Hand-over after the visit to the integrator

They need an enclosed, vision-guided screw fastening cell for an electronics line. Operators drive the screws today; some go in crooked and nobody records torque. They expect 30 cells a year, each fitted to a different plant, and add sensors and fixtures on site with hand tools.

**Work:** ABS housing, 66 x 110 x 22 mm, four vertical M3 holes at 50 x 94 mm. Stainless screws, 6 and 8 mm long, two of each, 0.6 N m. Holes wander by 0.5 mm. One housing every 25 s.

**Line:** runs right to left. Neighbours carry work on two 25 mm belts, 260 mm between centres, running face 815 mm above the floor. Their end rollers sit 85 mm inside their end faces, which are 1,200 mm apart. These conveyors are 360 mm wide. Carriers are ours to design. On the outgoing side we may overhang by 650 mm, but nothing above the conveyor may hang lower than 900 mm.

**Ratings:** 600 mm working radius; 40 N thrust at the bit; 3.8 kg spare payload there for later tools; 230 V single phase, 2 kW. Air at 0.6 MPa is on site. The touch screen must stand a 100 N push.

**Delivery:** through a door 1,200 mm wide and 2,300 mm high; 400 kg at most.

**Surroundings:** indoors, 15 to 35 °C. People work alongside, so EN ISO 10218-2 and EN 60204-1 apply, and closures at the line openings may press with 75 N at most.

**Money:** selling price about EUR 70,000, with less than EUR 15,000 of one-off tooling for the whole cell.

**Our means:** an ordinary machine builder's shop with sheet metal, printing, welding, machining and sawing, plus regular moulders, foundries, extruders, coaters and catalogue suppliers.

The designer's answer:

**What 25 seconds and a shared line demand**

Two long and two short screws average 14 turns, or 0.8 s at 1,000 rpm. Two 0.7 s moves and 1.0 s of lowering and lifting make 3.2 s a screw, 12.8 s for four. The rest is for changing carriers and looking at the holes.

The heaviest axis case is a 60° swing in 0.7 s, which needs 4 x 1.047 / 0.7² = 8.5 rad/s² at the shoulder. The elbow may turn 51° in the same time, or 7.3 rad/s². The tool also sees 40 N upward, and later 3.8 kg more.

**An arm behind the line**

A gantry would need legs astride the line and the screw supply, just where operators refill. A six-axis arm adds two tilts that vertical holes never use. I choose a four-axis SCARA on a pedestal behind the line, with links of 325 and 275 mm.

A 400 mm arm fails. The farther screw pick-up lies 527 mm from the shoulder, and the bit stands 81 mm off the quill, so the quill must still reach 446 mm.

Blowing screws through a hose is faster, but a 6 mm screw with a head nearly as wide can turn over in it. Two bought presenters serve the two lengths. Stainless screws rule out a magnetic bit, so a vacuum nozzle holds them. The camera rides beside the driver, where the arm cannot shade its view.

**A frame that the integrator can alter**

A welded frame needs machining and painting, and every added sensor needs a drilled hole. Sawn 6063 profiles, mostly 40 x 40 mm with an 8 mm slot in each face, take nuts anywhere. Panels slide into the same slots in gaskets. Side windows, upper doors and the narrow panes beside them are polycarbonate, because the arm can reach the walls; a safety-rated position limit keeps it off them, but should that fail, acrylic could throw splinters at people. Only the headers, above the quill's highest 1,532 mm, are acrylic.

The 15 mm aluminium deck lies on three bearers and carries the arm, conveyor and presenters.

**Carriers that cross the gap and space themselves**

Between the end rollers of two stations lie 85 + 5 + 85 = 175 mm, of which 5 mm are the frame's play. A short carrier would stall there. Mine is 112 mm long on skids of 250 mm, so one belt always drives it. In a queue the skids keep 138 mm between carrier bodies, enough for the 58 mm entry gate and for a shutter.

At the work stop a cylinder lifts the carrier 1.5 mm off the belts, located by a round and a diamond pin. It gives 157 N at 0.5 MPa against 40 N of thrust and 26 N of carrier.

The belts run on HDPE strips pinned at mid-length. From 20 to 35 °C each half grows 463 x 0.00016 x 15 = 1.1 mm more than its beam, and has 2 mm.

**Openings with people beside them**

Each line opening has a shutter. Arm and driver have torque only while both are seen closed. Gates and shutters use 16 mm cylinders at 0.25 MPa: 201 mm² x 0.25 = 50 N.

Upper doors have guard locks. On a stop, the controller brakes the arm; 0.5 s later the relay removes torque, dumps the air and frees the locks.

**What each axis needs and has**

The masses here are estimates.

- **Shoulder:** about 2.9 kg m² at full stretch x 8.5, plus 1.2 x 7.3 for the elbow's reaction = 33 N m. With 3.8 kg more it is about 55 N m. The size 25 strain-wave unit gives 39 N m rated and 98 peak.
- **Elbow:** 0.55 x 7.3 plus 1.2 x 8.5 for the shoulder's reaction = 14 N m, against 25 rated.
- **Lift:** tool, spare payload and quill weigh about 6.7 kg, or 66 N; the drive holds 130 N. A brake holds the screw nut; whether friction in the unbraked roll drive keeps the quill from turning down through it is to be tested. Hands may be under the bit by then, so the roll motor must have a spring brake as well; that makes it longer, and room has to be worked out under the user panel and, for its lead, in the conduit, whose twelve holes are taken.
- **Roll:** 0.02 kg m² x 12.8 rad/s² = 0.26 N m, against 2.7 rated.

One 20 mm ball-screw spline serves lift and roll in one shaft. At the bit, 40 N x 81 mm bends it with 3.3 N m, about 12 MPa even if only the 17.2 mm inside its spline grooves is counted.

**Castings and covers at thirty a year**

Base and both links are A356 sand castings, with at least 1.2° draft and stock on machined faces. Die-casting tools for three such pieces would exceed the tooling allowance. An injection mould for the large arm cover would too, so cover and nose cap are sintered in PA12.

Tool plates are milled 6061. The pedestal is welded steel plate, ground on top after welding, then nickel-plated.

**A bit that follows the screw**

The driver rides on a miniature rail with 15 mm of sprung travel. The spring, about 0.81 N/mm, gives 18 to 30 N; the slide's 0.9 kg adds 9 N. The nozzle yields another 8 mm on its own spring, so the bit, not the nozzle, takes the thrust. Its spring starts at 4.3 N, above the 0.06 MPa x 38.5 mm² = 2.3 N by which vacuum lifts it.

**Bought parts, leads and hoses**

I buy motors, reducers, spindle, presenters, cylinders, controllers, screens and safety parts. Nine leads and three air tubes cross the arm in one conduit and fill 57 % of its 23 mm bore. Tool leads hang in loops with slack for stroke and roll. Valves and filter hang outside at the rear, away from mains gear. Every cable hole in the deck has a membrane grommet.

**Building and servicing**

Frame, floor, lower panels and controls come first. The deck is fitted out on the bench and lowered in through the open top. The arm follows, then leads, upper doors, roof and screens. Lower doors open on the controls; the front upper doors give access for refilling. The encoder battery is changed through a hand hole in the pedestal.

**Check against the brief**

- **Line gap, 1,200 mm:** met. A frame of 1,200 mm would leave no play to roll it in; mine is 1,190 mm wide, which leaves 5 mm at each end and lets it stand about 1.5° askew between conveyors 360 mm wide. Transfer plates end 7 mm inside each face, so the entry plate stays within the frame over all 6.5 mm of the belt take-up; ending 2 mm inside, it would come out by 6.5 - 2 = 4.5 mm and use up nearly all the play. Stop buttons project 18 mm, but at 1,150 mm height. The screens' leads and their clamp stand up to 24 mm out just behind the outgoing conveyor, so the cell must roll in from the rear or get them afterwards.
- **Overhang:** met, 548 mm of 650; lowest point over the conveyor 926 mm, against 900.
- **Door:** met, 1,060 mm deep and 2,044 mm high, for 1,200 x 2,300 mm.
- **Mass:** about 350 kg estimated; to be weighed.
- **Cycle:** to be tested. The finished carrier must travel 735 mm to clear the shutter, 4.0 s at 184 mm/s. With strokes and two images I expect about 20 s.
- **Radius:** met, 600 mm at the quill, in the directions where the guard leaves room for it.
- **Torque:** met, 0.9 N m rated for 0.6. Recording it and catching crooked screws aren't shown yet: the PLC's program must store torque and turns for each screw, and reject what falls outside.
- **Finding holes 0.5 mm off:** to be tested.
- **Thrust, 40 N:** carried by quill and lift. Spring and slide weight give 27 to 39 N, of which the nozzle's spring takes about 5 N; beyond that a solid shoulder takes over. Holding the bit in the recess is to be tested.
- **Spare payload, 3.8 kg:** the lift holds it. Shoulder and elbow then need more than their rated torque, though less than their peak, in fast swings, so the controller lowers speed for off-axis loads. To be tested.
- **Supply:** met; 1,200 + 100 + 200 + 240 + 60 + 30 = 1,830 W of 2,000. The power supplies' losses fit within the inverter's share, 200 W for a 40 W motor.
- **Closures:** met, about 56 N of 75: a shutter closes downward, so its 0.65 kg of moving parts adds 6 N to the cylinder's 50.
- **Touch screen, 100 N:** strength met. Pushed at the glass's outer edge, 368 mm from the frame, the 6 mm bracket sees 37 N m of twist, about 35 MPa against some 135 at yield in shear. But the screen gives about 3.5 mm when pushed in the middle and 10 mm at that edge; if operators find that too soft, the bracket's lower end needs a stay.
- **Temperature:** strip growth fits; the whole cell is to be tested.
- **Standards:** not shown yet. The risk assessment and the reliability of each safety function have to be worked out before release, then assessed on the first cell.
- **Site additions:** met by open slots.
- **Price and tooling:** not costed; suppliers' quotes and our own hours must be added up before release. Sawn profiles, sand castings, printed covers and catalogue drives serve them.

One need is missed, and I don't accept it: roll has no brake, so after a stop the quill may turn down onto someone's hand.

Weak spots I accept: skids pass only 2 mm under the closed shutters; and with the belt take-up fully in, the return roller's flange just reaches the beam's end, so belts are fitted there but never run there.

The model below still lacks that brake. It can't wait until after release, because it protects people: room for the longer motor and a way for its lead have to be worked out first.

design.py (build123d, millimetres) builds the pieces and their assembly, and ends with product, the parts list, where each made piece names the folder of its shop programs. Its other words: bodies: what moves as one, the first standing still; joins: how the copies of a body hold; joints: a tree, each at 0 in the pose drawn; stops: copies that meet at the end of a range; couples: gears, screws, belts and cables; springs: their two ends; cables: drawn only; order: each copy with the way it comes from, and how far; show: about six seconds of the product at work; yearly: how many are made in a year; spec: the ratings, loads, sizes and flows of such a product; drives: what moves each axis; tools: tool points with their payload; unit: two parts of one bought reducer or screw. Part 1 of 6:

FILE: design.py
"""Vision-guided screw fastening cell: a guarded profile frame, a 600 mm SCARA arm with a vacuum
screwdriver and camera, two screw presenters and a twin-belt conveyor."""
import functools
import math
from collections import namedtuple
from contextlib import contextmanager

from build123d import *


UP, DOWN, RIGHT, LEFT, REAR, FRONT = (0, 0, 1), (0, 0, -1), (1, 0, 0), (-1, 0, 0), (0, 1, 0), (0, -1, 0)
PITCH = {3: 0.5, 4: 0.7, 5: 0.8, 6: 1.0, 8: 1.25, 10: 1.5}  # ISO 261 coarse threads
CLEAR = {3: 3.4, 4: 4.5, 5: 5.5, 6: 6.6, 8: 9.0}  # ISO 273 medium holes
SINK = {3: 6.5, 4: 8.0, 5: 10.0, 6: 11.0, 8: 15.0}  # counterbores for ISO 4762 heads
LEAD_IN = 0.5  # chamfer at the mouth of a seat
CORD, CORD_SEAT = 1.5, 1.15  # O-rings, and the depth of their seats: 23 % squeeze
TIGHT, SLIP, PILOT = 0.02, 0.02, 0.03  # on the diameter: a dowel's press fit, a push fit, a pilot's play

# ---------------------------------------------------------------- features
def at(x=0, y=0, z=0, up=UP, along=None):
    """A place: the piece's z points up, its x along."""
    return Plane((x, y, z), along or (REAR if up[0] else RIGHT), up).location


def polar(radius, angle, x=0, y=0):
    return x + radius * math.cos(math.radians(angle)), y + radius * math.sin(math.radians(angle))


def circle(d, count, start=0, x=0, y=0):
    return [polar(d / 2, start + 360 * k / count, x, y) for k in range(count)]


def grid(dx, dy, x=0, y=0):
    """The corners of a rectangle, or the ends of a line."""
    return sorted({(x + i * dx / 2, y + j * dy / 2) for i in (-1, 1) for j in (-1, 1)})


def block(x0, x1, y0, y1, z0, z1, mode=Mode.ADD):
    with Locations((x0, y0, z0)):
        Box(x1 - x0, y1 - y0, z1 - z0, align=Align.MIN, mode=mode)


def pad(w, h, r, z0, z1, spots=((0, 0),), mode=Mode.ADD):
    """Rectangles with round corners, extruded from z0 to z1."""
    with BuildSketch(Plane.XY.offset(z0)) as outline:
        with Locations(*spots):
            RectangleRounded(w, h, r)
    extrude(outline.sketch, z1 - z0, dir=UP, mode=mode)


def boss(d, z0, z1, spots=((0, 0),), on=Pos(), mode=Mode.ADD):
    with Locations(*[on * Pos(x, y, z0) for x, y in spots]):
        Cylinder(d / 2, z1 - z0, align=(Align.CENTER, Align.CENTER, Align.MIN), mode=mode)


def bore(d, z0, z1, spots=((0, 0),), on=Pos()):
    boss(d, z0, z1, spots, on, Mode.SUBTRACT)


def lathed(profile):
    """The solid of a profile of (radius, z) about z."""
    with BuildPart() as solid:
        with BuildSketch(Plane.XZ):
            Polygon(*profile, align=None)
        revolve(axis=Axis.Z)
    return solid.part


def sink(profile, spots, on):
    with Locations(*[on * Pos(x, y) for x, y in spots]):
        add(lathed(profile), mode=Mode.SUBTRACT)


def drilled(d, depth, spots, on, angle=140):
    """Blind holes down from the face on, ending in the drill's point."""
    sink([(0, 0), (d / 2, 0), (d / 2, -depth), (0, -depth - d / 2 / math.tan(math.radians(angle / 2)))], spots, on)


def tapped(m, depth, spots, on, angle=140):
    """Blind threads down from the face on, drilled 2.5 pitches deeper."""
    drilled(round(m - PITCH[m] + 0.01, 1), depth + 2.5 * PITCH[m], spots, on, angle)
    bore(m, -depth, 0, spots, on)


def counterbored(m, through, spots, on, head=None):
    bore(CLEAR[m], -through, 0, spots, on)
    bore(SINK[m], -(head or m + 0.5), 0, spots, on)


def seat(d, depth, on, spots=((0, 0),)):
    """A flat-bottomed seat with a lead-in."""
    sink([(0, 0), (d / 2 + LEAD_IN, 0), (d / 2, -LEAD_IN), (d / 2, -depth), (0, -depth)], spots, on)


def holes(d, spots):
    with Locations(*spots):
        Circle(d / 2, mode=Mode.SUBTRACT)


def slots(length, d, spots, angle=0):
    with Locations(*spots):
        SlotCenterToCenter(length, d, rotation=angle, mode=Mode.SUBTRACT)


def thread(m, start, end, male=False, pitch=None):
    return {"male": male, "d": m, "pitch": pitch or PITCH[m], "from": list(start), "to": list(end)}


def threads(m, spots, z0, z1):
    return [thread(m, (x, y, z0), (x, y, z1)) for x, y in spots]


# ---------------------------------------------------------------- standard parts
HEADS = {"ISO4762": {3: (5.5, 3), 4: (7, 4), 5: (8.5, 5), 6: (10, 6), 8: (13, 8)},
         "ISO7380": {3: (5.7, 1.65), 4: (7.6, 2.2), 5: (9.5, 2.75), 6: (10.5, 3.3)},
         "ISO10642": {5: (11.2, 3.1)}, "DIN7984": {8: (13, 5)}}
CLINCH = 5.4  # hole for a self-clinching nut M4
LOCK_NUTS = {8: (10, 2.5, 0.75), 10: (14, 5, 1), 12: (15, 3, 1), 16: (19, 3, 1), 19: (22, 3, 1), 20: (26, 5, 1.5), 32: (38, 5, 1.5)}  # across flats, height, pitch
KEYS = {3: 2.5, 4: 3, 5: 4, 6: 5, 8: 6}


def make_screw(name):
    """A socket screw by its name, such as "ISO4762 M4x12"."""
    standard, size = name.split()
    m, length = map(int, size[1:].split("x"))
    tip = [(m / 2, -length + 0.12 * m), (0.38 * m, -length), (0, -length)]
    d, k = HEADS[standard][m] if standard in HEADS else (m, 0)
    head, top, key = {"ISO4762": ([(0, k), (0.45 * d, k), (d / 2, 0.9 * k), (d / 2, 0), (m / 2, 0)], k, KEYS[m]),
                      "ISO7380": ([(0, k), (0.24 * d, k), (0.45 * d, 0.4 * k), (d / 2, 0.15 * k), (d / 2, 0), (m / 2, 0)], k, 0.6 * m),
                      "ISO10642": ([(0, 0), (d / 2, 0), (m / 2, -k)], 0, 0.6 * m),
                      "ISO4026": ([(0, 0), (m / 2, 0)], 0, m / 2)}[standard.replace("DIN7984", "ISO4762")]
    with BuildPart() as screw:
        add(lathed(head + tip))
        with BuildSketch(Plane.XY.offset(top)):
            RegularPolygon(key / 2, 6, major_radius=False)
        extrude(amount=-0.4 * m, mode=Mode.SUBTRACT)
    return screw.part


def make_ring(outer, inner, height, z=0):
    with BuildPart() as ring:
        boss(outer, z, z + height)
        bore(inner, z, z + height)
    return ring.part


def make_nut(flats, d, height):
    with BuildPart() as nut:
        with BuildSketch():
            RegularPolygon(flats / 2, 6, major_radius=False)
            holes(d, [(0, 0)])
        extrude(amount=height)
    return nut.part


def make_lock_nut(d):
    return make_nut(LOCK_NUTS[d][0], d, LOCK_NUTS[d][1])


def make_insert(m, length):
    return make_ring(m + 1, m, length, -length)


def make_clinch_nut():
    with BuildPart() as nut:
        boss(7.9, 0, 2)
        boss(CLINCH, -0.9, 0)
        bore(4, -0.9, 2)
    return nut.part


def make_o_ring(inner):
    with BuildPart() as ring:
        Torus((inner + CORD) / 2, CORD / 2)
    return ring.part


def make_limit_post(d, height):
    m, length = POST_STUD
    with BuildPart() as post:
        add(lathed([(0, -length), (m / 2, -length), (m / 2, 0), (d / 2, 0), (d / 2, height - 1), (d / 2 - 1, height), (0, height)]))
        with BuildSketch(Plane.XY.offset(height)):
            RegularPolygon(3, 6, major_radius=False)
        extrude(amount=-5, mode=Mode.SUBTRACT)
    return post.part


def make_wave_washer():
    """For bearing 626, with three waves, at its working height."""
    wave = (WAVE_H - 0.25) / 2
    rims = [Edge.make_spline([(*polar(d / 2, a), wave + wave * math.cos(math.radians(3 * a))) for a in range(0, 360, 10)], periodic=True) for d in (15.3, 18.6)]
    with BuildPart() as washer:
        extrude(Face.make_surface_from_curves(*rims), amount=0.25, dir=UP)
    return washer.part


def make_hammer_nut(m):
    """For slot 8; the profile's face is z = 0 and the slot runs along x."""
    with BuildPart() as nut:
        add(lathed([(0, -LIP), (9, -LIP), (9, -LIP - 2.5), (6.5, -LIP - 5), (0, -LIP - 5)]))
        Box(7.8, 20, 30, mode=Mode.INTERSECT)
        boss(7.8, -LIP, -LIP + 2.2)
        bore(m, -LIP - 5, 0)
    return nut.part


def make_push_in(tube, m=5):
    """Straight push-in fitting; its thread points to -z."""
    with BuildPart() as fitting:
        add(make_nut(tube + 5, 1, 5))
        boss(tube + 4.5, 5, 15)
        boss(tube + 3, 15, 18)
        boss(m, -4, 0)
        bore(tube, 6, 18)
        bore(2.5, -4, 6)
    return fitting.part


def make_bulkhead_union():
    """Takes a 4 mm tube at each end; its thread points to -z."""
    with BuildPart() as union:
        add(make_nut(10, 1, 4))
        boss(8, -10, 15)
        boss(6.5, -14, 18)
        bore(2.5, -14, 18)
        bore(4, 6, 18)
        bore(4, -14, -2)
    return union.part


def make_gland(m, cable, height, shank=10):
    """Cable gland with a domed cap; its thread points to -z."""
    r = 0.68 * m
    with BuildPart() as gland:
        add(make_nut(1.3 * m, cable, 0.25 * height))
        add(lathed([(cable / 2, -shank), (m / 2, -shank), (m / 2, 0.25 * height), (r, 0.25 * height), (r, 0.55 * height),
                    (0.9 * r, 0.8 * height), (cable / 2 + 1.5, height), (cable / 2, height)]))
    return gland.part


def make_grommet(hole, wall, ways):
    """Split grommet, closed by a membrane that seals round each lead; ways are (x, y, diameter)."""
    r = hole / 2
    with BuildPart() as grommet:
        add(lathed([(0, 1 - wall), (r - 3, 1 - wall), (r - 3, 2), (r + 4, 2), (r + 4, 0), (r, 0), (r, -wall), (r + 2, -wall), (r + 2, -wall - 2), (0, -wall - 2)]))
        for x, y, d in ways:
            bore(d, -wall - 2, 2, [(x, y)])
    return grommet.part


# ---------------------------------------------------------------- sizes: enclosure
WIDTH = 1190  # leaves 5 of play at each end of the line's gap
DEPTH = 1000
CELL = 40  # 40 series profile, slot 8
SLOT, LIP, SLOT_DEEP, SLOT_WIDE, CORE = 8.2, 4.5, 12.2, 20, 6.8
POST_X, POST_Y = WIDTH / 2 - CELL, DEPTH / 2 - CELL  # inner corner of a post
RAIL_X, RAIL_Y = POST_X + CELL / 2, POST_Y + CELL / 2  # centre lines of the rails
LONG_RAIL, SIDE_RAIL, CROSS_RAIL = 2 * (POST_X - CELL), 2 * (POST_Y - CELL), 2 * POST_Y
SILL_Z, WAIST_Z, LINTEL_Z, EAVES_Z = 120, 690, 1548, 1748
FRAME_Z, ROOF_Z = SILL_Z - CELL / 2, EAVES_Z + CELL / 2
POST_CAP = 3
POST_LENGTH = ROOF_Z - POST_CAP - FRAME_Z
POST_CORES = [(CELL / 2, -CELL / 2), (-CELL / 2, CELL / 2)]
MULLION_X, MULLION = 380, LINTEL_Z - WAIST_Z - CELL
CROSS_X = (-370, 40, 370)  # bearers under deck and floor
ANCHOR_AT, ANCHOR_HOLE, ANCHOR_DEEP = 20, 11, 24  # cross hole of a hidden connector
FOOT_PLATE, FOOT_REACH = 15, 290
CASTER_H = FRAME_Z - FOOT_PLATE
CASTER_AT, CASTER_STUD = 17, 12
FOOT_SCREWS = [(FOOT_REACH - 45, -CELL / 2), (-CELL / 2, FOOT_REACH - 45)]
TUCK = 10.7  # a panel's edge in its slot, where a gasket holds it
GLAZING, SHEET, PLATE = 6, 1.5, 2
HEADER_H, SKIRT_H = EAVES_Z - LINTEL_Z - CELL, WAIST_Z - SILL_Z - CELL
PANEL_HANGERS = grid(SIDE_RAIL + TUCK, SKIRT_H + TUCK)  # hold a side panel on the router and the powder line; the gasket covers them
STRIP_W = LONG_RAIL / 2 - MULLION_X - CELL / 2
GASKETS = {"Side gasket": (SIDE_RAIL, SKIRT_H, SHEET), "Rear gasket": (LONG_RAIL, SKIRT_H, SHEET), "Strip gasket": (STRIP_W, MULLION, GLAZING),
           "Window gasket": (SIDE_RAIL, MULLION, GLAZING), "Header gasket": (LONG_RAIL, HEADER_H, GLAZING), "Side header gasket": (SIDE_RAIL, HEADER_H, GLAZING)}
FLOOR_Z, DECK_T = SILL_Z + CELL / 2, 15
DECK_Z = WAIST_Z + CELL / 2 + DECK_T
DECK_SCREWS = [(x, y) for x in CROSS_X for y in (-420, 0, 420)]
FLOOR_SCREWS = [(x, y) for x in CROSS_X for y in (-420, 420)]
ROOF_SCREWS = [(s * RAIL_X, y) for s in (-1, 1) for y in (-300, 0, 300)]

DOOR_BAR, DOOR_T, DOOR_GAP, PANE_T, PANE_TUCK, PANE_PLAY = 28, 20, 2, 5, 7, 0.6
DOOR_HOLLOW = (2, 18, 5, 15)  # across the bar, then through it; the thick walls take the screws
UPPER_DOOR = (MULLION_X - CELL / 2 - 2 * DOOR_GAP, MULLION - 2 * DOOR_GAP, 251)  # width, height, hinges from the middle
LOWER_DOOR = (LONG_RAIL / 2 - 2 * DOOR_GAP, SKIRT_H - 2 * DOOR_GAP, 193)
UPPER_Z, LOWER_Z = (WAIST_Z + LINTEL_Z) / 2, (SILL_Z + WAIST_Z) / 2
HINGE_W, HINGE_H, HINGE_T, HINGE_HOLES, HINGE_OFF = 60, 46, 4.5, (36, 26), 4
PULL, PULL_CUT, PULL_X = (48, 96), (40, 88), 80
LOCK_X, LOCK_Z, LOCK_D, LOCK_FLAT = 58, 482, 19, 16
LOCK_BAR_X, LOCK_BAR = -20, (100, 4)  # keeper of the lock's cam
TONGUE, TONGUE_SCREWS = (42, 64, 3), grid(0, 40, 10)  # from the stile's edge
STRIKE, STRIKE_AT, STRIKE_SCREWS = (70, 20, 5), 10, grid(50, 0)  # in the middle of a door's rail, so far from its edge
GUARD_LOCK, GUARD_LOCK_SCREWS = 100, grid(70, 0)

TOWER_X, TOWER_Y, TOWER_D, TOWER_STEM, TOWER_TIER = -442, -380, 41, 10, 47.5
TOWER_FOOT, TOWER_BODY = 45, 81
SCREEN_Y, SCREEN_DEEP = -250, 55  # depth
MONITOR, MONITOR_GLASS, MONITOR_X, MONITOR_Z = (545, 411), (493, 364), -870, 1445
BOX, BOX_DEEP, BOX_X, BOX_Z = (420, 300), SCREEN_DEEP - 3, -809, 1076
HMI, HMI_GLASS, HMI_CUT, HMI_HOLES = (384, 256), (308, 175), (340, 220), (362, 238)
VESA = 100
BRACKET_T, BRACKET_FLANGE, BRACKET_ARM, BRACKET_SPINE = 6, 70, 140, 28
BUTTON_Y, STOP_Z, RESET_Z, BUTTON_HOLE = -310, 1150, 1080, 22.3  # in both side windows, at hand height
REAR_STOP, ISOLATOR, MAINS_INLET = (-150, 620), (430, 600), (430, 200)  # in the rear panel
AIR_X, AIR_Z, AIR_RAIL, AIR_SCREWS, AIR_WAY_Z = 100, 330, 280, grid(250, 0), 560  # air set, outside on the rear panel
FAN, FAN_HOLES, FAN_Y, FAN_Z = 120, 105, -300, 500
SCREEN_LEADS, SCREEN_HOLE = (30, 600), 30  # in the left panel
MOUNT_X, MOUNT_Y, MOUNT_Z, MOUNT_W, MOUNT_TOP = 240, -150, 380, 600, 600  # control plate, behind the right door
MOUNT_FLANGE, MOUNT_SCREW_AT = 40, 24  # its foot, and its two ears under the deck's bearers
MOUNT_SCREWS = [(x, MOUNT_Y + MOUNT_SCREW_AT) for x in CROSS_X[1:]]
DIN_RAIL, DIN_Z, DIN_SCREWS = 560, (-100, 110), [(x, 0) for x in (-265, 0, 265)]
PLATE_EARTH, SIDE_EARTH, REAR_EARTH, FLOOR_EARTH, DECK_EARTH = (250, -200), (330, 560), (300, 560), (470, -330), (430, 200)
EARTH_BRIDGE = (30, 20, 3)
CONTROLLER, CONTROLLER_AT = (175, 160, 300), (-400, -300)
COMPUTER, COMPUTER_AT = (260, 200, 90), (-130, -330)

# ---------------------------------------------------------------- sizes: arm (heights from the pedestal's top)
ARM_X, ARM_Y, ARM_Z = -196, 200, 982
INNER, OUTER = 325, 275  # shoulder to elbow, elbow to quill
J1_POSE, J2_POSE = 13, 77  # from pointing at the front; from straight
J1_LIMIT, J2_LIMIT, J3_RANGE, J4_LIMIT = 133, 153, (-190, 10), 360
PEDESTAL, PEDESTAL_Y, PEDESTAL_T, LEG_T, LEG_X = (240, 240), 50, 19.5, 20, 93
LEG = (210, ARM_Z - PEDESTAL_T - DECK_Z - LEG_T)  # depth
PEDESTAL_SCREWS, PEDESTAL_DOWELS = grid(130, 180), grid(130, 0)
HAND_HOLE, HAND_HOLE_Y = (100, 100, 20), 80  # under the open base, to change the encoders' cell
STOCK, DRAFT, SPOT_FACE = 2.5, 1.2, 2  # machining stock, draft and spot faces of the sand castings

Gear = namedtuple("Gear", "od circle flange pilot housing face output pitch spigot out_circle out_m")
J1_GEAR = Gear(107, 96, 16, 86, 44, 48, 66, 63.5, 72, 42, 8)  # strain wave unit size 25
J2_GEAR = Gear(93, 82, 14, 72, 36, 40, 54, 50.8, 58, 32, 6)  # strain wave unit size 20
GEAR_RATIO, ADAPTER_T, HUB_SCREW_Z, SEAL = 50, 16, -7, (4, 3.5)
OUTPUT_RING, MOTOR_RING = 18, 50  # O-rings that keep the grease in
OUTPUT_RECESS = OUTPUT_RING + 2 * CORD + 0.6
Servo = namedtuple("Servo", "size length pilot circle m flange shaft stub")
J1_SERVO = Servo(60, 92, 50, 70, 5, 8, 14, 30)  # 400 W, 60 mm servo flange
J2_SERVO = Servo(60, 72, 50, 70, 5, 8, 14, 30)  # 200 W
WRIST_SERVO = Servo(40, 76, 30, 46, 4, 6, 8, 25)  # 100 W, 40 mm servo flange
ENCODER, BRAKE = 18, 28  # lengths

BASE_R, BASE_H, BASE_WALL, BASE_STEP = 63.5, 150, 5.5, 1.8
BASE_REAR, BASE_SEAT, BASE_RING, BASE_BORE = 166, 106, 11, 84
SMILE_Z, SMILE_ANGLE = 46, 48  # the skirt's slanted upper edge
BASE_FOOT, BASE_FOOT_Y, BASE_FOOT_T = (172, 196), 68, 14
BASE_BOLTS, BASE_DOWELS, BASE_DOWEL_HOLE = grid(150, 150, 0, BASE_FOOT_Y), grid(150, 0, 0, BASE_FOOT_Y), 6.05
CONDUIT_Y, CONDUIT, CONDUIT_GLAND, GLAND_BORE = 132, 28.5, 32, 27  # corrugated conduit, nominal bore 23
RISER, ARCH, ARCH_TOP, TOOL_LEADS = 330, 470, 690, (19, 27)  # the conduit's bow; driver's and camera's lead, from its middle
POWER, ENCODER_LEAD, THIN = 6, 5, 4  # 4 G 0.5 and 15 x 0.14; three screened pairs (5 V, data, battery); one pair, or an air tube
LEADS = circle(19, 9) + circle(6.4, 3)  # nine leads and three tubes in the conduit
LEAD_SIZES = [POWER, ENCODER_LEAD, ENCODER_LEAD, POWER, ENCODER_LEAD, POWER, THIN, POWER, THIN, THIN, THIN, THIN]
PORT_Y, PORT_Z, PORT_T, PORT_PLATE, PORT_WINDOW, PORT_SCREWS = BASE_REAR - 4, 80, 4, (88, 112), (68, 92), grid(76, 102)  # connector plate
SOCKET_X, SOCKET, SOCKET_SCREWS, SOCKET_FLANGE, HOOD = 14, (35, 65), grid(32, 83), (43, 93), (43, 73)  # rectangular connector size 10 B
SOCKET_H, SOCKET_DEEP, HOOD_H, HOOD_OUTLET = 22, 14, 74, 50
AIR_PORTS, UNION_HOLE, USER_PORT, USER_HOLE = [(-24, y) for y in (-26, -13, 0)], 8.3, (-20, 20), 16.3
BOARD, BOARD_SCREWS, BOARD_POST, BOARD_PLUG, CELL_HOLDER_X = (58, 84), grid(50, 75), 50, (16, -16), -6  # battery board
J1_SEAT = J1_GEAR.od + 0.15
J1_Z = BASE_SEAT + ADAPTER_T  # the reducer's motor side

INNER_Z, INNER_H, LINK_WALL = 156, 46, 6
INNER_ROWS = [(-STOCK, 64.5, 48), (22, 63.7, 47.2), (42, 63, 42.5), (INNER_H, 60, 39.5)]  # z, radius at J1, at J2
INNER_BAYS = [(66, 172), (178, 252)]  # pockets between the ribs
WELL, LINK_CAP, LINK_CAP_SCREWS, J1_WEB, J2_WEB = 58, 76, circle(67, 3), 10, 12
J1_POST, J2_POST = 100, 59  # limit posts, from their axes; they land 1.5 and 2 degrees past the limits
J1_BUFFER, J2_BUFFER, POST_STUD = (22, 18), (20, 10), (10, 15)  # diameter and height of each post; its stud
J2_Z = INNER_Z + INNER_H - 2 + J2_GEAR.face

OUTER_Z, OUTER_H, OUTER_R, OUTER_FLOOR, OUTER_BOSS = 214, 39, 60, 8, 7
BRIDGE_Z, BRIDGE_T = OUTER_Z + OUTER_H, 12
BRIDGE_SCREWS, BRIDGE_DOWELS, BRIDGE_WINDOWS = grid(132, 88, 174), grid(0, 88, 164), (44, 30)
NOSE_POSTS = [polar(48, s * 40, OUTER) for s in (-1, 1)]
COVER_SCREWS = grid(0, 100, 40) + NOSE_POSTS
COVER_WALL, COVER_LIE = 3, 45  # it is printed lying across the bed's diagonal
COVER_ROWS = [(0, 0, OUTER_R), (122, 7, 55), (126, 7, 53.8), (129, 7, 51), (130, 7, 47)]  # z, centre of the rear end, half width
COVER_H = COVER_ROWS[-1][0]
CREASE_X, CREASE_ANGLE = 290, 27.5
NOSE_X, NOSE_ROWS = 211, [(0, 276.5, 58.5), (190, 282.5, 44.5)]  # rear face; z, centre of the front end, half width
NOSE_Z, NOSE_ANGLE, NOSE_CAP, NOSE_HOLE = 162, 9, 13, 38
CAP_SCREWS = grid(0, 60, -48)
USER_PANEL, USER_X, USER_SCREWS = (148, 72), 46, grid(114, 61, 47)
USER_AIR, USER_PLUG, USER_BUTTON = [(35, -10), (55, -10), (45, 12)], 81, 103
Clip = namedtuple("Clip", "bore wall width reach tab m")  # a P-clip; reach is from its screw to the leads
LEAD_CLIP, LIGHT_CLIP = Clip(15, 2, 12, 16, 1.6, 4), Clip(THIN, 1, 7, 7, 2, 3)
LEAD_TIE, LEAD_TIE_AT = (28, 8), (-29, -78, 524)  # gathers the tool's four leads beside the conduit
LEAD_CLIP_X, LEAD_CLIP_Z, CLIP_SLANT = 130, 30, 45  # the screw on the cover's side; the slope of the leads in both clips

QUILL, QUILL_BORE, QUILL_LEAD, QUILL_Z, QUILL_LENGTH = 20, 14, 20, 100, 440
NUT, NUT_RING, NUT_FLANGE, NUT_CIRCLE, NUT_BOLTS = 44, 56, 72, 64, circle(34, 4, 45)  # ball screw spline 2020
SPLINE_LENGTH, SCREW_LENGTH, NUT_PILOT = 60, 50, (26, 1.5)
COLLAR, COLLAR_H, BUFFER = 32, 12, 4
Htd = namedtuple("Htd", "pitch width back pitch_line tooth groove deep tip")  # the belt, then the pulley's groove and the radius at its mouth
HTD_3M, HTD_5M = Htd(3, 9, 1.2, 0.38, 1.15, 1.9, 1.28, 0.2), Htd(5, 10, 1.74, 0.57, 1.94, 3.25, 2.16, 0.3)
Stage = namedtuple("Stage", "form teeth belt")
J3_STAGE, J4_FIRST, J4_SECOND = Stage(HTD_3M, (36, 54), 95), Stage(HTD_3M, (20, 60), 84), Stage(HTD_5M, (15, 45), 85)
PULLEY_H, PULLEY_HUB = 13, 8
LOW_BELT_Z, HIGH_BELT_Z = 224, 239  # undersides of the pulleys
MOTOR_PLATE, MOTOR_PLATE_T, MOTOR_PLATE_SLOTS = (46, 84), 5, grid(24, 70)
IDLER_Z, IDLER_SHAFT, IDLER_BEARING = 216.5, 8, (6, 19, 6)  # bearing 626
IDLER_SEAT, IDLER_RELIEF = IDLER_BEARING[1] - 0.01, 14  # N7, below
IDLER_FLOAT, WAVE_H = IDLER_BEARING[1] + SLIP, 1  # above, the outer ring slides under a wave washer


def pitch_r(stage, k):
    return stage.teeth[k] * stage.form.pitch / (2 * math.pi)


def tip_r(stage, k):
    """Of the small (0) or the large pulley (1)."""
    return round(pitch_r(stage, k) - stage.form.pitch_line, 2)


def centres(stage):
    """How far apart the two pulleys stand in their belt."""
    free = stage.form.pitch * (stage.belt - sum(stage.teeth) / 2)
    return round((free + math.sqrt(free ** 2 - 8 * (pitch_r(stage, 1) - pitch_r(stage, 0)) ** 2)) / 4, 2)


J3_MOTOR_X = OUTER - centres(J3_STAGE)
IDLER_X = OUTER - centres(J4_SECOND)
J4_MOTOR_X = IDLER_X - centres(J4_FIRST)
TENSIONER, TENSIONER_TRAVEL = 24, 8  # the roller on the back of the roll belt, which has fixed centres
BELT_SLANT = math.degrees(math.asin((tip_r(J4_SECOND, 1) - tip_r(J4_SECOND, 0)) / centres(J4_SECOND)))
TENSIONER_X, TENSIONER_Y = polar(66, BELT_SLANT, *polar(tip_r(J4_SECOND, 0) + J4_SECOND.form.back + TENSIONER / 2, 90 + BELT_SLANT, IDLER_X))
TENSIONER_SLOT = [(round(TENSIONER_X, 1), round(TENSIONER_Y) + y) for y in (1, -TENSIONER_TRAVEL)]

# ---------------------------------------------------------------- sizes: tool head (from the quill's lower end)
CLAMP, CLAMP_H, CLAMP_SLIT = (40, -30, 24), 36, 3  # width, front, rear
CLAMP_SCREWS, CLAMP_DOWELS, CLAMP_PINCH = grid(20, 20, 0, 18), grid(0, 26, 0, 18), [(17, 9), (17, 27)]
CLAMP_FLOOR, QUILL_FLAT, QUILL_SCREW_Z = 3, (1, 24), 12  # the clamp stops on the quill's end, and a set screw clocks it on the flat
BACK_PLATE, BACK_T = (-62, 60, -18, 92), 8
BACK_Y = CLAMP[1] - BACK_T
BIT_X, BIT_Y, BIT, BIT_TIP, BIT_LENGTH, BIT_FLAT = -23, -78, 4, -160, 150, 0.5
GUIDE, GUIDE_Z, GUIDE_H, CARRIAGE_Z, TOOL_STROKE = 95, 39.5, 13, 42, 15  # miniature rail 12
GUIDE_SCREWS, CARRIAGE_SCREWS = [(25 * k - 37.5, 0) for k in range(4)], grid(15, 20)
SLIDE_T, SLIDE_W, SLIDE_FOOT, SLIDE_Z = 6, 40, 70, (-38, -8, 60)
SLIDE_Y = BACK_Y - GUIDE_H - SLIDE_T
HOLDER_Z, HOLDER_T, HOLDER_SCREWS = 6, 11, (-10, 10)
DRIVER = Servo(40, 80, 22, 46, 4, 6, 12, 43)
ROD_X, ROD_Y, ROD, ROD_BLOCK = 31, -66, (6, 8), (20, 12)
SPRING_OD, SPRING_WIRE, SPRING_COILS, SPRING_FREE = 12, 1.1, 14, 85
SPRING_FITTED = BACK_PLATE[3] - ROD_BLOCK[1] - HOLDER_Z - HOLDER_T
FORK_Z, FORK_T, FORK_SLOTS, FORK_SCREW_Z, FORK_HOLE_Z = (-90, -62, -6), 6, 46, -30, -82
SEAT, SEAT_SCREWS, SEAT_PORT_Z = (24, 25, 24), grid(16, 0, 0, 19), 13
SEAT_ROOM, SEAT_ROOF, BIT_HOLE, BIT_BUSH = 10, 3, 5.5, (9, 3)  # the bush floats under the roof, so that it seals the bit without guiding it
SLEEVE, SLEEVE_LENGTH, SLEEVE_SEAT, SLEEVE_ROOM = 12, 38, 8, (9.5, 22)
NOZZLE, NOZZLE_BORE, NOZZLE_LIP, NOZZLE_MOUTH = 7, 5, -164, (5.9, 2)
NOZZLE_COLLAR, NOZZLE_SPIGOT, NOZZLE_STROKE = (9, 2), 6.8, 8
BUSH_Z, SLEEVE_TOP = FORK_Z[0] + SEAT[2] - SEAT_ROOF - BIT_BUSH[1], FORK_Z[0] + SLEEVE_SEAT
COLLAR_Z = SLEEVE_TOP - SLEEVE_ROOM[1]
NOZZLE_SPRING_OD, NOZZLE_SPRING_WIRE, NOZZLE_SPRING_COILS, NOZZLE_SPRING_FREE = 8.5, 0.6, 10, 46  # 4.3 to 6.4 N, against 2.3 N of suction
NOZZLE_SPRING_FITTED = BUSH_Z - COLLAR_Z - NOZZLE_COLLAR[1]
SUPPORT_T, SUPPORT_SCREWS, FILTER_X, FILTER_Z = 3, [(52, 4), (52, 28), (52, 55)], 80, 36
CAMERA_X, CAMERA, CAMERA_Z, CAMERA_T, CAMERA_PLUG = -107, (29, 42), 22, 8, (16, 30, 20)
CAMERA_SCREWS, LIGHT_SCREWS = grid(20, 16, CAMERA_X, CAMERA_Z + 22), grid(0, 12, -75, -27)
BRACKET_SCREWS, BRACKET_DOWELS = grid(0, 24, -54, 60), grid(0, 50, -54, 60)
LIGHT, LIGHT_Z = (76, 40, 21), -63
LIGHT_CLIP_SCREW = (CAMERA_X - 13, 84)

# ---------------------------------------------------------------- sizes: conveyor and presenters
LINE_Y, TRACK, BEAM_LENGTH = -200, 260, 930
BELT_Z, FLAT_BELT, WEAR_T = 815, (25, 2), 2
BEAM_Z = BELT_Z - FLAT_BELT[1] - WEAR_T - CELL
ROLLER, ROLLER_W, ROLLER_X = 2 * (CELL + WEAR_T), 30, 510
SHAFT, SHAFT_BEARING, SHAFT_END, SHAFT_DRIVE = 12, (12, 32, 10), TRACK / 2 + 26, 240  # bearing 6201
STAND_T, STAND_SCREWS, STAND_FEET = 10, [(-65, CELL / 2), (-95, -CELL / 2)], (-90, 5)
TAKE_UP, TAKE_UP_HOLE, TAKE_UP_WASHER = 2.5, 13, 5  # the return stands shift 1.5 in and 6.5 out to tension the belts
TRANSFER, TRANSFER_T, TRANSFER_SCREWS = (-45, 78, 340), 5, (-25, 22)  # from and to, counted from the shaft; width. It stays inside the frame at full take-up
ENTRY_T, ENTRY_FLARE, ENTRY_SCREWS = 6, (43, 10), [(-30, 162), (35, 162)]  # guides on the transfer plates: length and spread of the lead-in
OPENING, OPENING_Z = (TRANSFER[2] + 8, 80), BELT_Z - TRANSFER_T - 4  # the carriers' way through the side windows
GEARMOTOR_Y, GEARMOTOR_FEET = 205, grid(60, 40)  # from the line's middle
GATES_X, GATE, GATE_Z, GATE_T, GATE_NOSE, GATE_STROKE = (-36, 312), (58, 30, 83), 821, 10, 86, 60
GATE_SCREWS = [(-11, -CELL / 2), (11, CELL / 2)]
GATE_MIDDLE = (TRACK + CELL + GATE[1]) / 2  # from the cylinder's axis to the line's middle
GATE_REBATE = 2  # under the work gate, over each beam
GATE_BUFFER, GATE_BUFFER_STUD, GATE_BUFFERS = (10, 10), (4, 10), grid(14, 0)  # diameter and height of the rubber buffers that end the nose; their studs
GATE_FACE = GATE_NOSE - GATE_BUFFER[1]
CARRIER, CARRIER_T, CARRIER_HOLE, FEED = (112, 290), 12, 8.05, 600
SKID, SKID_TAPER, SKID_SCREWS, SKID_SINK = (250, 28, 4), (30, 6), grid(82, 266), 3.3  # under the carrier's ends, behind the guide lips
TRACK_GAP = CARRIER[1] + 1  # between the guides
WORK_X = GATES_X[0] + GATE_NOSE + CARRIER[0] / 2
NEST, NEST_H, NEST_SCREWS, WORK, WORK_H, WORK_SUNK = (92, 160), 32, grid(46, 140), (66, 110), 22, 6
WORK_HOLES = grid(50, 94)
LIFT, LIFT_STROKE, LIFT_PLATE, LIFT_PINS, LIFT_PIN = (83, 36, 55), 15, (70, 200), grid(0, 168), (8, 11)
PIN_SHANK, PIN_FLAT = 10, (0.8, 5)  # a set screw holds and clocks each pin on its flat
LIFT_RISE = 1.5  # the last of the stroke, which takes the carrier off the belts; the plate stands where it meets the carrier
LIFT_Z = DECK_Z + LIFT[2] + 10 + LIFT_STROKE - LIFT_RISE
LIFT_T = BELT_Z - LIFT_Z
SENSORS_X = (-345, 74, 365)  # exit, work stop and entry stop
SHUTTER_H, SHUTTER_LAP, SHUTTER_PLAY, SHUTTER_FLANGE = 75, 24, 0.5, (340, 30)  # closes each opening from inside, down to the gates' height
SHUTTER_GUIDE, SHUTTER_SCREWS, SHUTTER_SENSOR = (146, 42, 12), grid(90, 0, 0, 34), (59, 12)
WINDOW_X, SHUTTER_GUIDE_Z = RAIL_X - GLAZING / 2, GATE_Z + (SHUTTER_H + GATE_STROKE) // 2
SHUTTER_TOP = GATE_Z + SHUTTER_H + GATE_STROKE + GATE[2] + 10  # its cylinder hangs from here
CYLINDER_SCREWS = [(x, z + BEAM_Z - GATE_Z + GATE[2] + 10) for x, z in GATE_SCREWS]
PRESENTER, PRESENTER_STEP, PRESENTERS_X, PRESENTER_Y, SHELF_Z = (119, 226, 127), 72, (137, 309), 40, 831
PRESENTER_FEET, DISC, DISC_Y = grid(90, 176, 0, 113), 36, 26
SHELF, SHELF_T, SHELF_LEGS = (300, 234), 10, [(240, 110), (240, 195)]
SHELF_X, SHELF_Y = sum(PRESENTERS_X) / 2, PRESENTER_Y + PRESENTER[1] / 2
CABLE_HOLE, GROMMET_WAYS = 76, circle(50, 10) + circle(22, 4)
DECK_GROMMETS = {"Arm grommet": (-218, 414), "Presenter grommet": (225, 330), "Conveyor grommet": (-430, 50), "Gate grommet": (200, -405),
                 "Lift grommet": (230, -200), "Left grommet": (-495, -405), "Right grommet": (495, -405), "Rear grommet": (-495, 405)}


# ---------------------------------------------------------------- enclosure: profiles
def t_slots(x, y, angles, closed=()):
    """The slots of one 40 mm cell; 0 degrees opens toward +y, and a closed one is only a void."""
    face, lip, floor = CELL / 2, CELL / 2 - LIP, CELL / 2 - SLOT_DEEP
    room = [(SLOT_WIDE / 2, lip), (SLOT_WIDE / 2, SLOT_WIDE / 2 + 2), (floor - 2, floor)]
    for angle in (*angles, *closed):
        half = [(SLOT_WIDE / 2, face - 1.5), *room[1:]] if angle in closed else [(SLOT / 2, face), (SLOT / 2, lip), *room]
        with Locations(Location((x, y), angle)):
            Polygon(*half[::-1], *[(-u, v) for u, v in half], align=None, mode=Mode.SUBTRACT)
    holes(CORE, [(x, y)])
    with Locations(*grid(30, 30, x, y)):
        Rectangle(5.5, 5.5, mode=Mode.SUBTRACT)


@functools.cache
def rail_section():
    with BuildSketch() as section:
        RectangleRounded(CELL, CELL, 1.5)
        t_slots(0, 0, (0, 90, 180, 270))
    return section.sketch


@functools.cache
def beam_section():
    with BuildSketch() as section:
        RectangleRounded(CELL, 2 * CELL, 1.5)
        t_slots(0, CELL / 2, (0, 90, 270), (180,))
        t_slots(0, -CELL / 2, (90, 180, 270), (0,))
    return section.sketch


@functools.cache
def post_section():
    """Two cells at right angles, joined by a quarter round."""
    with BuildSketch() as section:
        Circle(CELL)
        Rectangle(CELL, CELL, align=Align.MAX, mode=Mode.INTERSECT)
        with BuildSketch(mode=Mode.SUBTRACT):
            Circle(CELL - 2.5)
            with Locations((-1.5, -1.5)):
                Rectangle(CELL, CELL, align=Align.MAX, mode=Mode.INTERSECT)
        with Locations(*POST_CORES):
            Rectangle(CELL, CELL)
        t_slots(*POST_CORES[0], (0, 180, 270), (90,))
        t_slots(*POST_CORES[1], (0, 90, 270), (180,))
    return section.sketch


def make_corner_post():
    with BuildPart() as post:
        extrude(post_section(), POST_LENGTH, dir=UP)
        bore(8, 0, 22, POST_CORES)
    return post.part


def anchor_holes(length):
    return grid(length - 2 * ANCHOR_AT, 0)


def rail(length):
    """Along x, with a cross hole from +y at each end for its connector."""
    with BuildPart() as bar:
        extrude(Plane.YZ * rail_section(), length / 2, both=True)
        drilled(ANCHOR_HOLE, ANCHOR_DEEP, anchor_holes(length), at(y=CELL / 2, up=REAR), 118)
    return bar.part


def make_long_rail():
    return rail(LONG_RAIL)


def make_side_rail():
    return rail(SIDE_RAIL)


def make_bearer():
    return rail(CROSS_RAIL)


def make_mullion():
    return rail(MULLION)


def make_anchor():
    """The rail's end is z = 0; the head lies under the lips of the other profile."""
    return lathed([(0, -ANCHOR_AT - 5), (3, -ANCHOR_AT - 5), (3, LIP), (7.5, LIP), (7.5, LIP + 3), (0, LIP + 3)])


def make_anchor_barrel():
    """A key turns the nut inside it, which draws the anchor in."""
    with BuildPart() as barrel:
        boss(ANCHOR_HOLE - 0.1, CELL / 2 - ANCHOR_DEEP, 12)
        bore(6, -6, 6, on=at(up=RIGHT))
        with BuildSketch(Plane.XY.offset(12)):
            RegularPolygon(2, 6, major_radius=False)
        extrude(amount=-4, mode=Mode.SUBTRACT)
    return barrel.part


def make_post_cap():
    with BuildPart() as cap:
        with BuildSketch():
            Circle(CELL)
            Rectangle(CELL, CELL, align=Align.MAX, mode=Mode.INTERSECT)
            with Locations(*POST_CORES):
                Rectangle(CELL, CELL)
        extrude(amount=POST_CAP)
        boss(CORE - 1, -12, 0, POST_CORES)
        for z in (-10, -7, -4):
            boss(CORE + 0.04, z, z + 0.8, POST_CORES)  # ribs, drawn as the core has crushed them
    return cap.part


def make_caster_plate():
    with BuildPart() as plate:
        with BuildSketch() as outline:
            far, near = FOOT_REACH, 25
            Polygon((-CELL, -CELL), (far, -CELL), (far, near), (110, near), (near, 110), (near, far), (-CELL, far), align=None)
            fillet(outline.vertices().sort_by_distance((-CELL, -CELL, 0))[0], CELL)
            fillet([v for v in outline.vertices() if max(v.X, v.Y) > 100], 28)
        extrude(amount=FOOT_PLATE)
        counterbored(8, FOOT_PLATE, POST_CORES, at(up=DOWN) * Rot(0, 0, -90))
        bore(CLEAR[6], 0, FOOT_PLATE, FOOT_SCREWS)
        bore(CASTER_STUD, 0, FOOT_PLATE, [(CASTER_AT, CASTER_AT)])
    return plate.part


def make_caster():
    """Levelling caster standing on z = 0; its wheel trails toward +x."""
    with BuildPart() as body:
        boss(73, CASTER_H - 4, CASTER_H)
        boss(CASTER_STUD, CASTER_H, CASTER_H + FOOT_PLATE - 1)
        add(lathed([(0, CASTER_H - 4), (30, CASTER_H - 4), (30, 74), (39, 73), (41, 68), (41, 36), (39, 32), (39, 16), (36, 14), (0, 14)]))
        with BuildSketch(Plane.XZ) as cheek:
            Polygon((20, 72), (52, 72), (76, 12), (52, 8), (20, 30), align=None)
            fillet([v for v in cheek.vertices() if v.X > 50], 9)
        extrude(amount=20, both=True)
        block(41.5, 90, -14, 14, 0, 48, Mode.SUBTRACT)
        bore(62, 14, 66)
        block(-27, 27, -45, 45, 42, 66, Mode.SUBTRACT)
        bore(8, -20, 20, on=at(60, 0, 21, FRONT))
    return body.part


def make_caster_wheel():
    with BuildPart() as wheel:
        boss(35, -13, 13, on=at(60, 0, 21, FRONT))
        boss(8, -20, 20, on=at(60, 0, 21, FRONT))
    return wheel.part


def make_caster_dial():
    with BuildPart() as dial:
        boss(61, 54, 66)
        bore(12, 54, 66, circle(66, 10))
    return dial.part


def make_caster_pad():
    return lathed([(0, 0), (26, 0), (29, 4), (29, 54), (0, 54)])


# ---------------------------------------------------------------- enclosure: panels
def panel(w, h, t):
    """A panel for a clear opening of w by h, with its edges in the slots."""
    with BuildPart() as sheet:
        pad(w + 2 * TUCK, h + 2 * TUCK, 2, 0, t)
    return sheet.part


def make_header_panel():
    return panel(LONG_RAIL, HEADER_H, GLAZING)


def make_side_header():
    return panel(SIDE_RAIL, HEADER_H, GLAZING)


def make_strip_panel():
    return panel(STRIP_W, MULLION, GLAZING)


def make_side_window():
    """With the carriers' opening, and holes for its shutter and two buttons."""
    guides = [(LINE_Y + k * (OPENING[0] / 2 + y), SHUTTER_GUIDE_Z + z) for k in (-1, 1) for z, y in SHUTTER_SCREWS]
    cylinder = [(LINE_Y + k * y, SHUTTER_TOP - z) for k in (-1, 1) for y, z in CYLINDER_SCREWS]
    with BuildPart() as window:
        add(panel(SIDE_RAIL, MULLION, GLAZING))
        pad(*OPENING, 5, 0, GLAZING, [(LINE_Y, OPENING_Z + OPENING[1] / 2 - UPPER_Z)], Mode.SUBTRACT)
        bore(CLEAR[5], 0, GLAZING, guides + cylinder, Pos(0, -UPPER_Z))
        bore(BUTTON_HOLE, 0, GLAZING, [(BUTTON_Y, STOP_Z), (BUTTON_Y, RESET_Z)], Pos(0, -UPPER_Z))
    return window.part


def louvres(x, y):
    slots(80, 6, [(x, y + 11 * k) for k in range(-4, 5)])


def make_left_panel():
    with BuildPart() as sheet:
        with BuildSketch():
            RectangleRounded(SIDE_RAIL + 2 * TUCK, SKIRT_H + 2 * TUCK, 2)
            holes(CLEAR[3], PANEL_HANGERS)
            holes(SCREEN_HOLE, [(SCREEN_LEADS[0], SCREEN_LEADS[1] - LOWER_Z)])
            holes(CLEAR[5], [(SIDE_EARTH[0], SIDE_EARTH[1] - LOWER_Z)])
            for y in (-FAN_Y, FAN_Y):
                louvres(y, -140)
        extrude(amount=SHEET)
    return sheet.part


def make_right_panel():
    with BuildPart() as sheet:
        with BuildSketch():
            RectangleRounded(SIDE_RAIL + 2 * TUCK, SKIRT_H + 2 * TUCK, 2)
            holes(CLEAR[3], PANEL_HANGERS)
            holes(CLEAR[5], [(SIDE_EARTH[0], SIDE_EARTH[1] - LOWER_Z)])
            holes(CLEAR[4], grid(FAN_HOLES, FAN_HOLES, FAN_Y, FAN_Z - LOWER_Z))
            louvres(FAN_Y, FAN_Z - LOWER_Z)
        extrude(amount=SHEET)
    return sheet.part

def make_rear_panel():
    with BuildPart() as sheet:
        add(panel(LONG_RAIL, SKIRT_H, SHEET))
        for d, spots in ((CLEAR[5], [REAR_EARTH]), (BUTTON_HOLE, [REAR_STOP, ISOLATOR]), (20.3, [MAINS_INLET]), (CABLE_HOLE, [(AIR_X, AIR_WAY_Z)]),
                         (CLINCH, [(AIR_X + x, AIR_Z) for x, _ in AIR_SCREWS])):
            bore(d, 0, SHEET, spots, Pos(0, -LOWER_Z))
    return sheet.part


def make_gasket(w, h, t):
    """Slot gasket round a panel, as it is before the slot squeezes its lips by a sixth."""
    deep, lip = SLOT_DEEP + 0.3, 0.6 * (SLOT - t)
    with BuildPart() as gasket:
        block(-w / 2 - LIP, w / 2 + LIP, -h / 2 - LIP, h / 2 + LIP, -lip, t + lip)
        block(-w / 2 - deep, w / 2 + deep, -h / 2 - deep, h / 2 + deep, -1, t + 1)
        Box(w, h, 30, mode=Mode.SUBTRACT)
        add(panel(w, h, t), mode=Mode.SUBTRACT)
    return gasket.part


def make_roof():
    with BuildPart() as roof:
        with BuildSketch():
            RectangleRounded(2 * RAIL_X + 20, 2 * RAIL_Y + 20, 5)
            with Locations(*grid(WIDTH - 2 * CELL, DEPTH - 2 * CELL)):
                RectangleRounded(2 * CELL + 2, 2 * CELL + 2, 3, mode=Mode.SUBTRACT)
            holes(CLEAR[6], ROOF_SCREWS)
            holes(TOWER_STEM + 0.5, [(TOWER_X, TOWER_Y)])
        extrude(amount=SHEET)
    return roof.part


def feet(size, x=0, y=0):
    """Screws in the flanges of a box that stands on the floor."""
    return grid(size[0] + 20, size[1] - 40, x, y)


def make_floor():
    with BuildPart() as floor:
        pad(2 * POST_X - 2, 2 * POST_Y - 10, 3, 0, PLATE)
        bore(CLEAR[6], 0, PLATE, FLOOR_SCREWS + MOUNT_SCREWS)
        bore(CLEAR[5], 0, PLATE, [FLOOR_EARTH])
        bore(CLINCH, 0, PLATE, feet(CONTROLLER, *CONTROLLER_AT) + feet(COMPUTER, *COMPUTER_AT))
    return floor.part


def mount_flanges():
    """The foot and the two ears, as (middle, width, height of the bend's start, up or down)."""
    return [(0, MOUNT_W, FLOOR_Z + 3 * PLATE - MOUNT_Z, -1), *[(x - MOUNT_X, CELL, WAIST_Z - CELL / 2 - 2 * PLATE - MOUNT_Z, 1) for x, _ in MOUNT_SCREWS]]


@functools.cache
def mount_web():
    """The leads pass over it, between its ears."""
    (_, _, low, _), *ears = mount_flanges()
    with BuildSketch() as web:
        for x, w, top, _ in [(0, MOUNT_W, MOUNT_TOP - MOUNT_Z, 1), *ears]:
            with Locations((x - w / 2, low)):
                Rectangle(w, top - low, align=Align.MIN)
        fillet([v for v in web.vertices() if abs(v.Y + MOUNT_Z - MOUNT_TOP) < 1], 5)
        holes(CLEAR[5], [PLATE_EARTH])
        holes(CLINCH, [(x, z) for x, _ in DIN_SCREWS for z in DIN_Z])
    return web.sketch


def make_control_plate():
    with BuildPart() as plate:
        extrude(mount_web(), PLATE, dir=UP)
        for x, w, z, s in mount_flanges():
            flange(w, MOUNT_FLANGE, PLATE, Pos(x, z) * Rot(0, 0, 90 * s))
        bore(CLEAR[6], -MOUNT_Z, MOUNT_Z, [(x - MOUNT_X, MOUNT_SCREW_AT) for x, _ in MOUNT_SCREWS], at(up=REAR))
    return plate.part


# ---------------------------------------------------------------- doors
@functools.cache
def door_section():
    """x runs from the door's edge to the pane, y from the front to the back."""
    u0, u1, v0, v1 = DOOR_HOLLOW
    with BuildSketch() as section:
        Rectangle(DOOR_BAR, DOOR_T, align=Align.MIN)
        with Locations((u0, v0)):
            Rectangle(u1 - u0, v1 - v0, align=Align.MIN, mode=Mode.SUBTRACT)
        with Locations((DOOR_BAR, DOOR_T / 2)):
            Rectangle(2 * PANE_TUCK + 1, PANE_T + PANE_PLAY, mode=Mode.SUBTRACT)
        with Locations(*grid(0, 12.6, 23, DOOR_T / 2)):
            Rectangle(6, 3.4, mode=Mode.SUBTRACT)
    return section.sketch


def hinge_holes(door):
    return [(HINGE_HOLES[0] / 2 - HINGE_OFF, s * door[2] + k * HINGE_HOLES[1] / 2) for s in (-1, 1) for k in (-1, 1)]


def door_bar(size, screws=()):
    with BuildPart() as bar:
        extrude(door_section(), size / 2 - DOOR_BAR, both=True)
        if screws:
            bore(5, -DOOR_HOLLOW[2], 0, screws, at(up=FRONT))
    return bar.part


def make_upper_hinge_stile():
    return door_bar(UPPER_DOOR[1], hinge_holes(UPPER_DOOR))


def make_upper_stile():
    return door_bar(UPPER_DOOR[1])


def door_rail(size):
    """Tapped from behind for a strike, so that a door hangs either way up."""
    with BuildPart() as bar:
        add(door_bar(size))
        bore(5, DOOR_HOLLOW[3], DOOR_T, [(STRIKE_AT, u) for u, _ in STRIKE_SCREWS], at(up=REAR))
    return bar.part


def make_upper_door_rail():
    return door_rail(UPPER_DOOR[0])


def make_lower_hinge_stile():
    return door_bar(LOWER_DOOR[1], hinge_holes(LOWER_DOOR))


def make_lower_stile():
    return door_bar(LOWER_DOOR[1])


def make_tongue_stile():
    with BuildPart() as bar:
        add(make_lower_stile())
        bore(4, DOOR_HOLLOW[3], DOOR_T, TONGUE_SCREWS, at(up=REAR))
    return bar.part


def make_door_tongue():
    """Reaches behind the right door, so that the one lock holds both."""
    with BuildPart() as tongue:
        pad(TONGUE[0], TONGUE[1], 4, 0, TONGUE[2], [(3, 0)])
        bore(CLEAR[4], 0, TONGUE[2], TONGUE_SCREWS)
    return tongue.part


def make_lower_door_rail():
    return door_rail(LOWER_DOOR[0])


def make_door_corner():
    """The door's corner is the origin; the legs run along +x and +z."""
    (u0, u1, v0, v1), glue = DOOR_HOLLOW, 0.15
    with BuildPart() as corner:
        block(0, DOOR_BAR, 0, DOOR_T, 0, DOOR_BAR)
        groove = DOOR_BAR - PANE_TUCK - 0.5
        block(groove, DOOR_BAR, (DOOR_T - PANE_T - PANE_PLAY) / 2, (DOOR_T + PANE_T + PANE_PLAY) / 2, groove, DOOR_BAR, Mode.SUBTRACT)
        block(DOOR_BAR, DOOR_BAR + 22, v0 + glue, v1 - glue, u0 + glue, u1 - glue)
        block(u0 + glue, u1 - glue, v0 + glue, v1 - glue, DOOR_BAR, DOOR_BAR + 22)
    return corner.part


def pane_x(door, x):
    """On a pane, the place that lies x from the middle of the cabinet."""
    return door[0] / 2 + DOOR_GAP - x


def pane(door, lock=False):
    with BuildPart() as sheet:
        with BuildSketch():
            RectangleRounded(door[0] - 2 * (DOOR_BAR - PANE_TUCK), door[1] - 2 * (DOOR_BAR - PANE_TUCK), 1)
            with Locations((pane_x(door, PULL_X), 0)):
                RectangleRounded(*PULL_CUT, 2, mode=Mode.SUBTRACT)
            if lock:
                with BuildSketch(mode=Mode.SUBTRACT), Locations((pane_x(door, LOCK_X), LOWER_Z - LOCK_Z)):
                    Circle(LOCK_D / 2 + 0.1)
                    Rectangle(30, LOCK_FLAT + 0.2, mode=Mode.INTERSECT)
        extrude(amount=PANE_T)
    return sheet.part


def make_door_pane():
    return pane(UPPER_DOOR)


def make_door_panel():
    return pane(LOWER_DOOR)


def make_lock_panel():
    return pane(LOWER_DOOR, lock=True)


def make_pull():
    """Flush pull on the pane's face z = 0, with a barb at each end."""
    w, h = PULL_CUT[0] - 0.2, PULL_CUT[1] - 0.2
    with BuildPart() as pull:
        pad(*PULL, 3, 0, 3)
        chamfer(pull.edges().group_by(Axis.Z)[-1], 2)
        pad(w, h, 2, -16, 0)
        with BuildSketch(Plane.YZ):
            for s in (-1, 1):
                Polygon(*[(s * (h / 2 - 1), -PANE_T), (s * (h / 2 + 0.6), -PANE_T), (s * (h / 2 - 1), -PANE_T - 8)][::-s], align=None)
        extrude(amount=8, both=True)
        with BuildSketch(Plane.XY.offset(3)):
            RectangleRounded(w - 1, h - 1, 2)
        with BuildSketch(Plane.XY.offset(-14)):
            RectangleRounded(w - 15, h - 11, 2)
        loft(mode=Mode.SUBTRACT)
    return pull.part


def make_pull_floor():
    with BuildPart() as floor:
        pad(PULL_CUT[0] - 15.4, PULL_CUT[1] - 11.4, 2, -14, -12)
    return floor.part


def hinge_leaf(side):
    """The pin is the y axis and the leaves lie on z = -HINGE_T; side -1 is the frame's leaf, with the pin."""
    middle = HINGE_H / 2 - 10
    with BuildPart() as leaf:
        pad(HINGE_W / 2, HINGE_H, 3, -HINGE_T, 0, [(side * HINGE_W / 4, 0)])
        block(-HINGE_T - 0.3, HINGE_T + 0.3, -HINGE_H, HINGE_H, -HINGE_T, 0, Mode.SUBTRACT)
        for y0, y1 in [(-middle + 0.1, middle - 0.1)] if side > 0 else [(-HINGE_H / 2, -middle), (middle, HINGE_H / 2)]:
            boss(2 * HINGE_T - 0.2, y0, y1, on=at(up=REAR))
            block(min(side, 8 * side), max(side, 8 * side), y0, y1, -HINGE_T + 0.1, 0)
        boss(4.05 if side > 0 else 4, -middle, middle, on=at(up=REAR), mode=Mode.SUBTRACT if side > 0 else Mode.ADD)
        sink([(0, 0), (5.6, 0), (2.75, -2.85), (2.75, -HINGE_T), (0, -HINGE_T)], grid(0, HINGE_HOLES[1], side * HINGE_HOLES[0] / 2), Pos())
    return leaf.part


def make_catch():
    """On a rail's inner slot, z = 0; the magnet reaches under the rail to the door."""
    with BuildPart() as catch:
        block(-22, 22, -CELL / 2, 10, 0, 5)
        block(-22, 22, -CELL / 2 - 20, -CELL / 2, DOOR_T + STRIKE[2] - CELL, 5)
        bore(CLEAR[6], 0, 5)
    return catch.part


def make_guard_lock():
    """It is mounted like the catch."""
    with BuildPart() as lock:
        block(-GUARD_LOCK / 2, GUARD_LOCK / 2, -CELL / 2, 10, 0, 5)
        block(-GUARD_LOCK / 2, GUARD_LOCK / 2, -CELL / 2 - 25, -CELL / 2, DOOR_T + STRIKE[2] - CELL, 25)
        bore(CLEAR[6], 0, 5, GUARD_LOCK_SCREWS)
    return lock.part


def make_strike():
    w, h, t = STRIKE
    with BuildPart() as strike:
        pad(w, h, 2, 0, t)
        sink([(0, 0), (5.6, 0), (2.75, -2.85), (2.75, -t), (0, -t)], STRIKE_SCREWS, Pos(0, 0, t))
    return strike.part
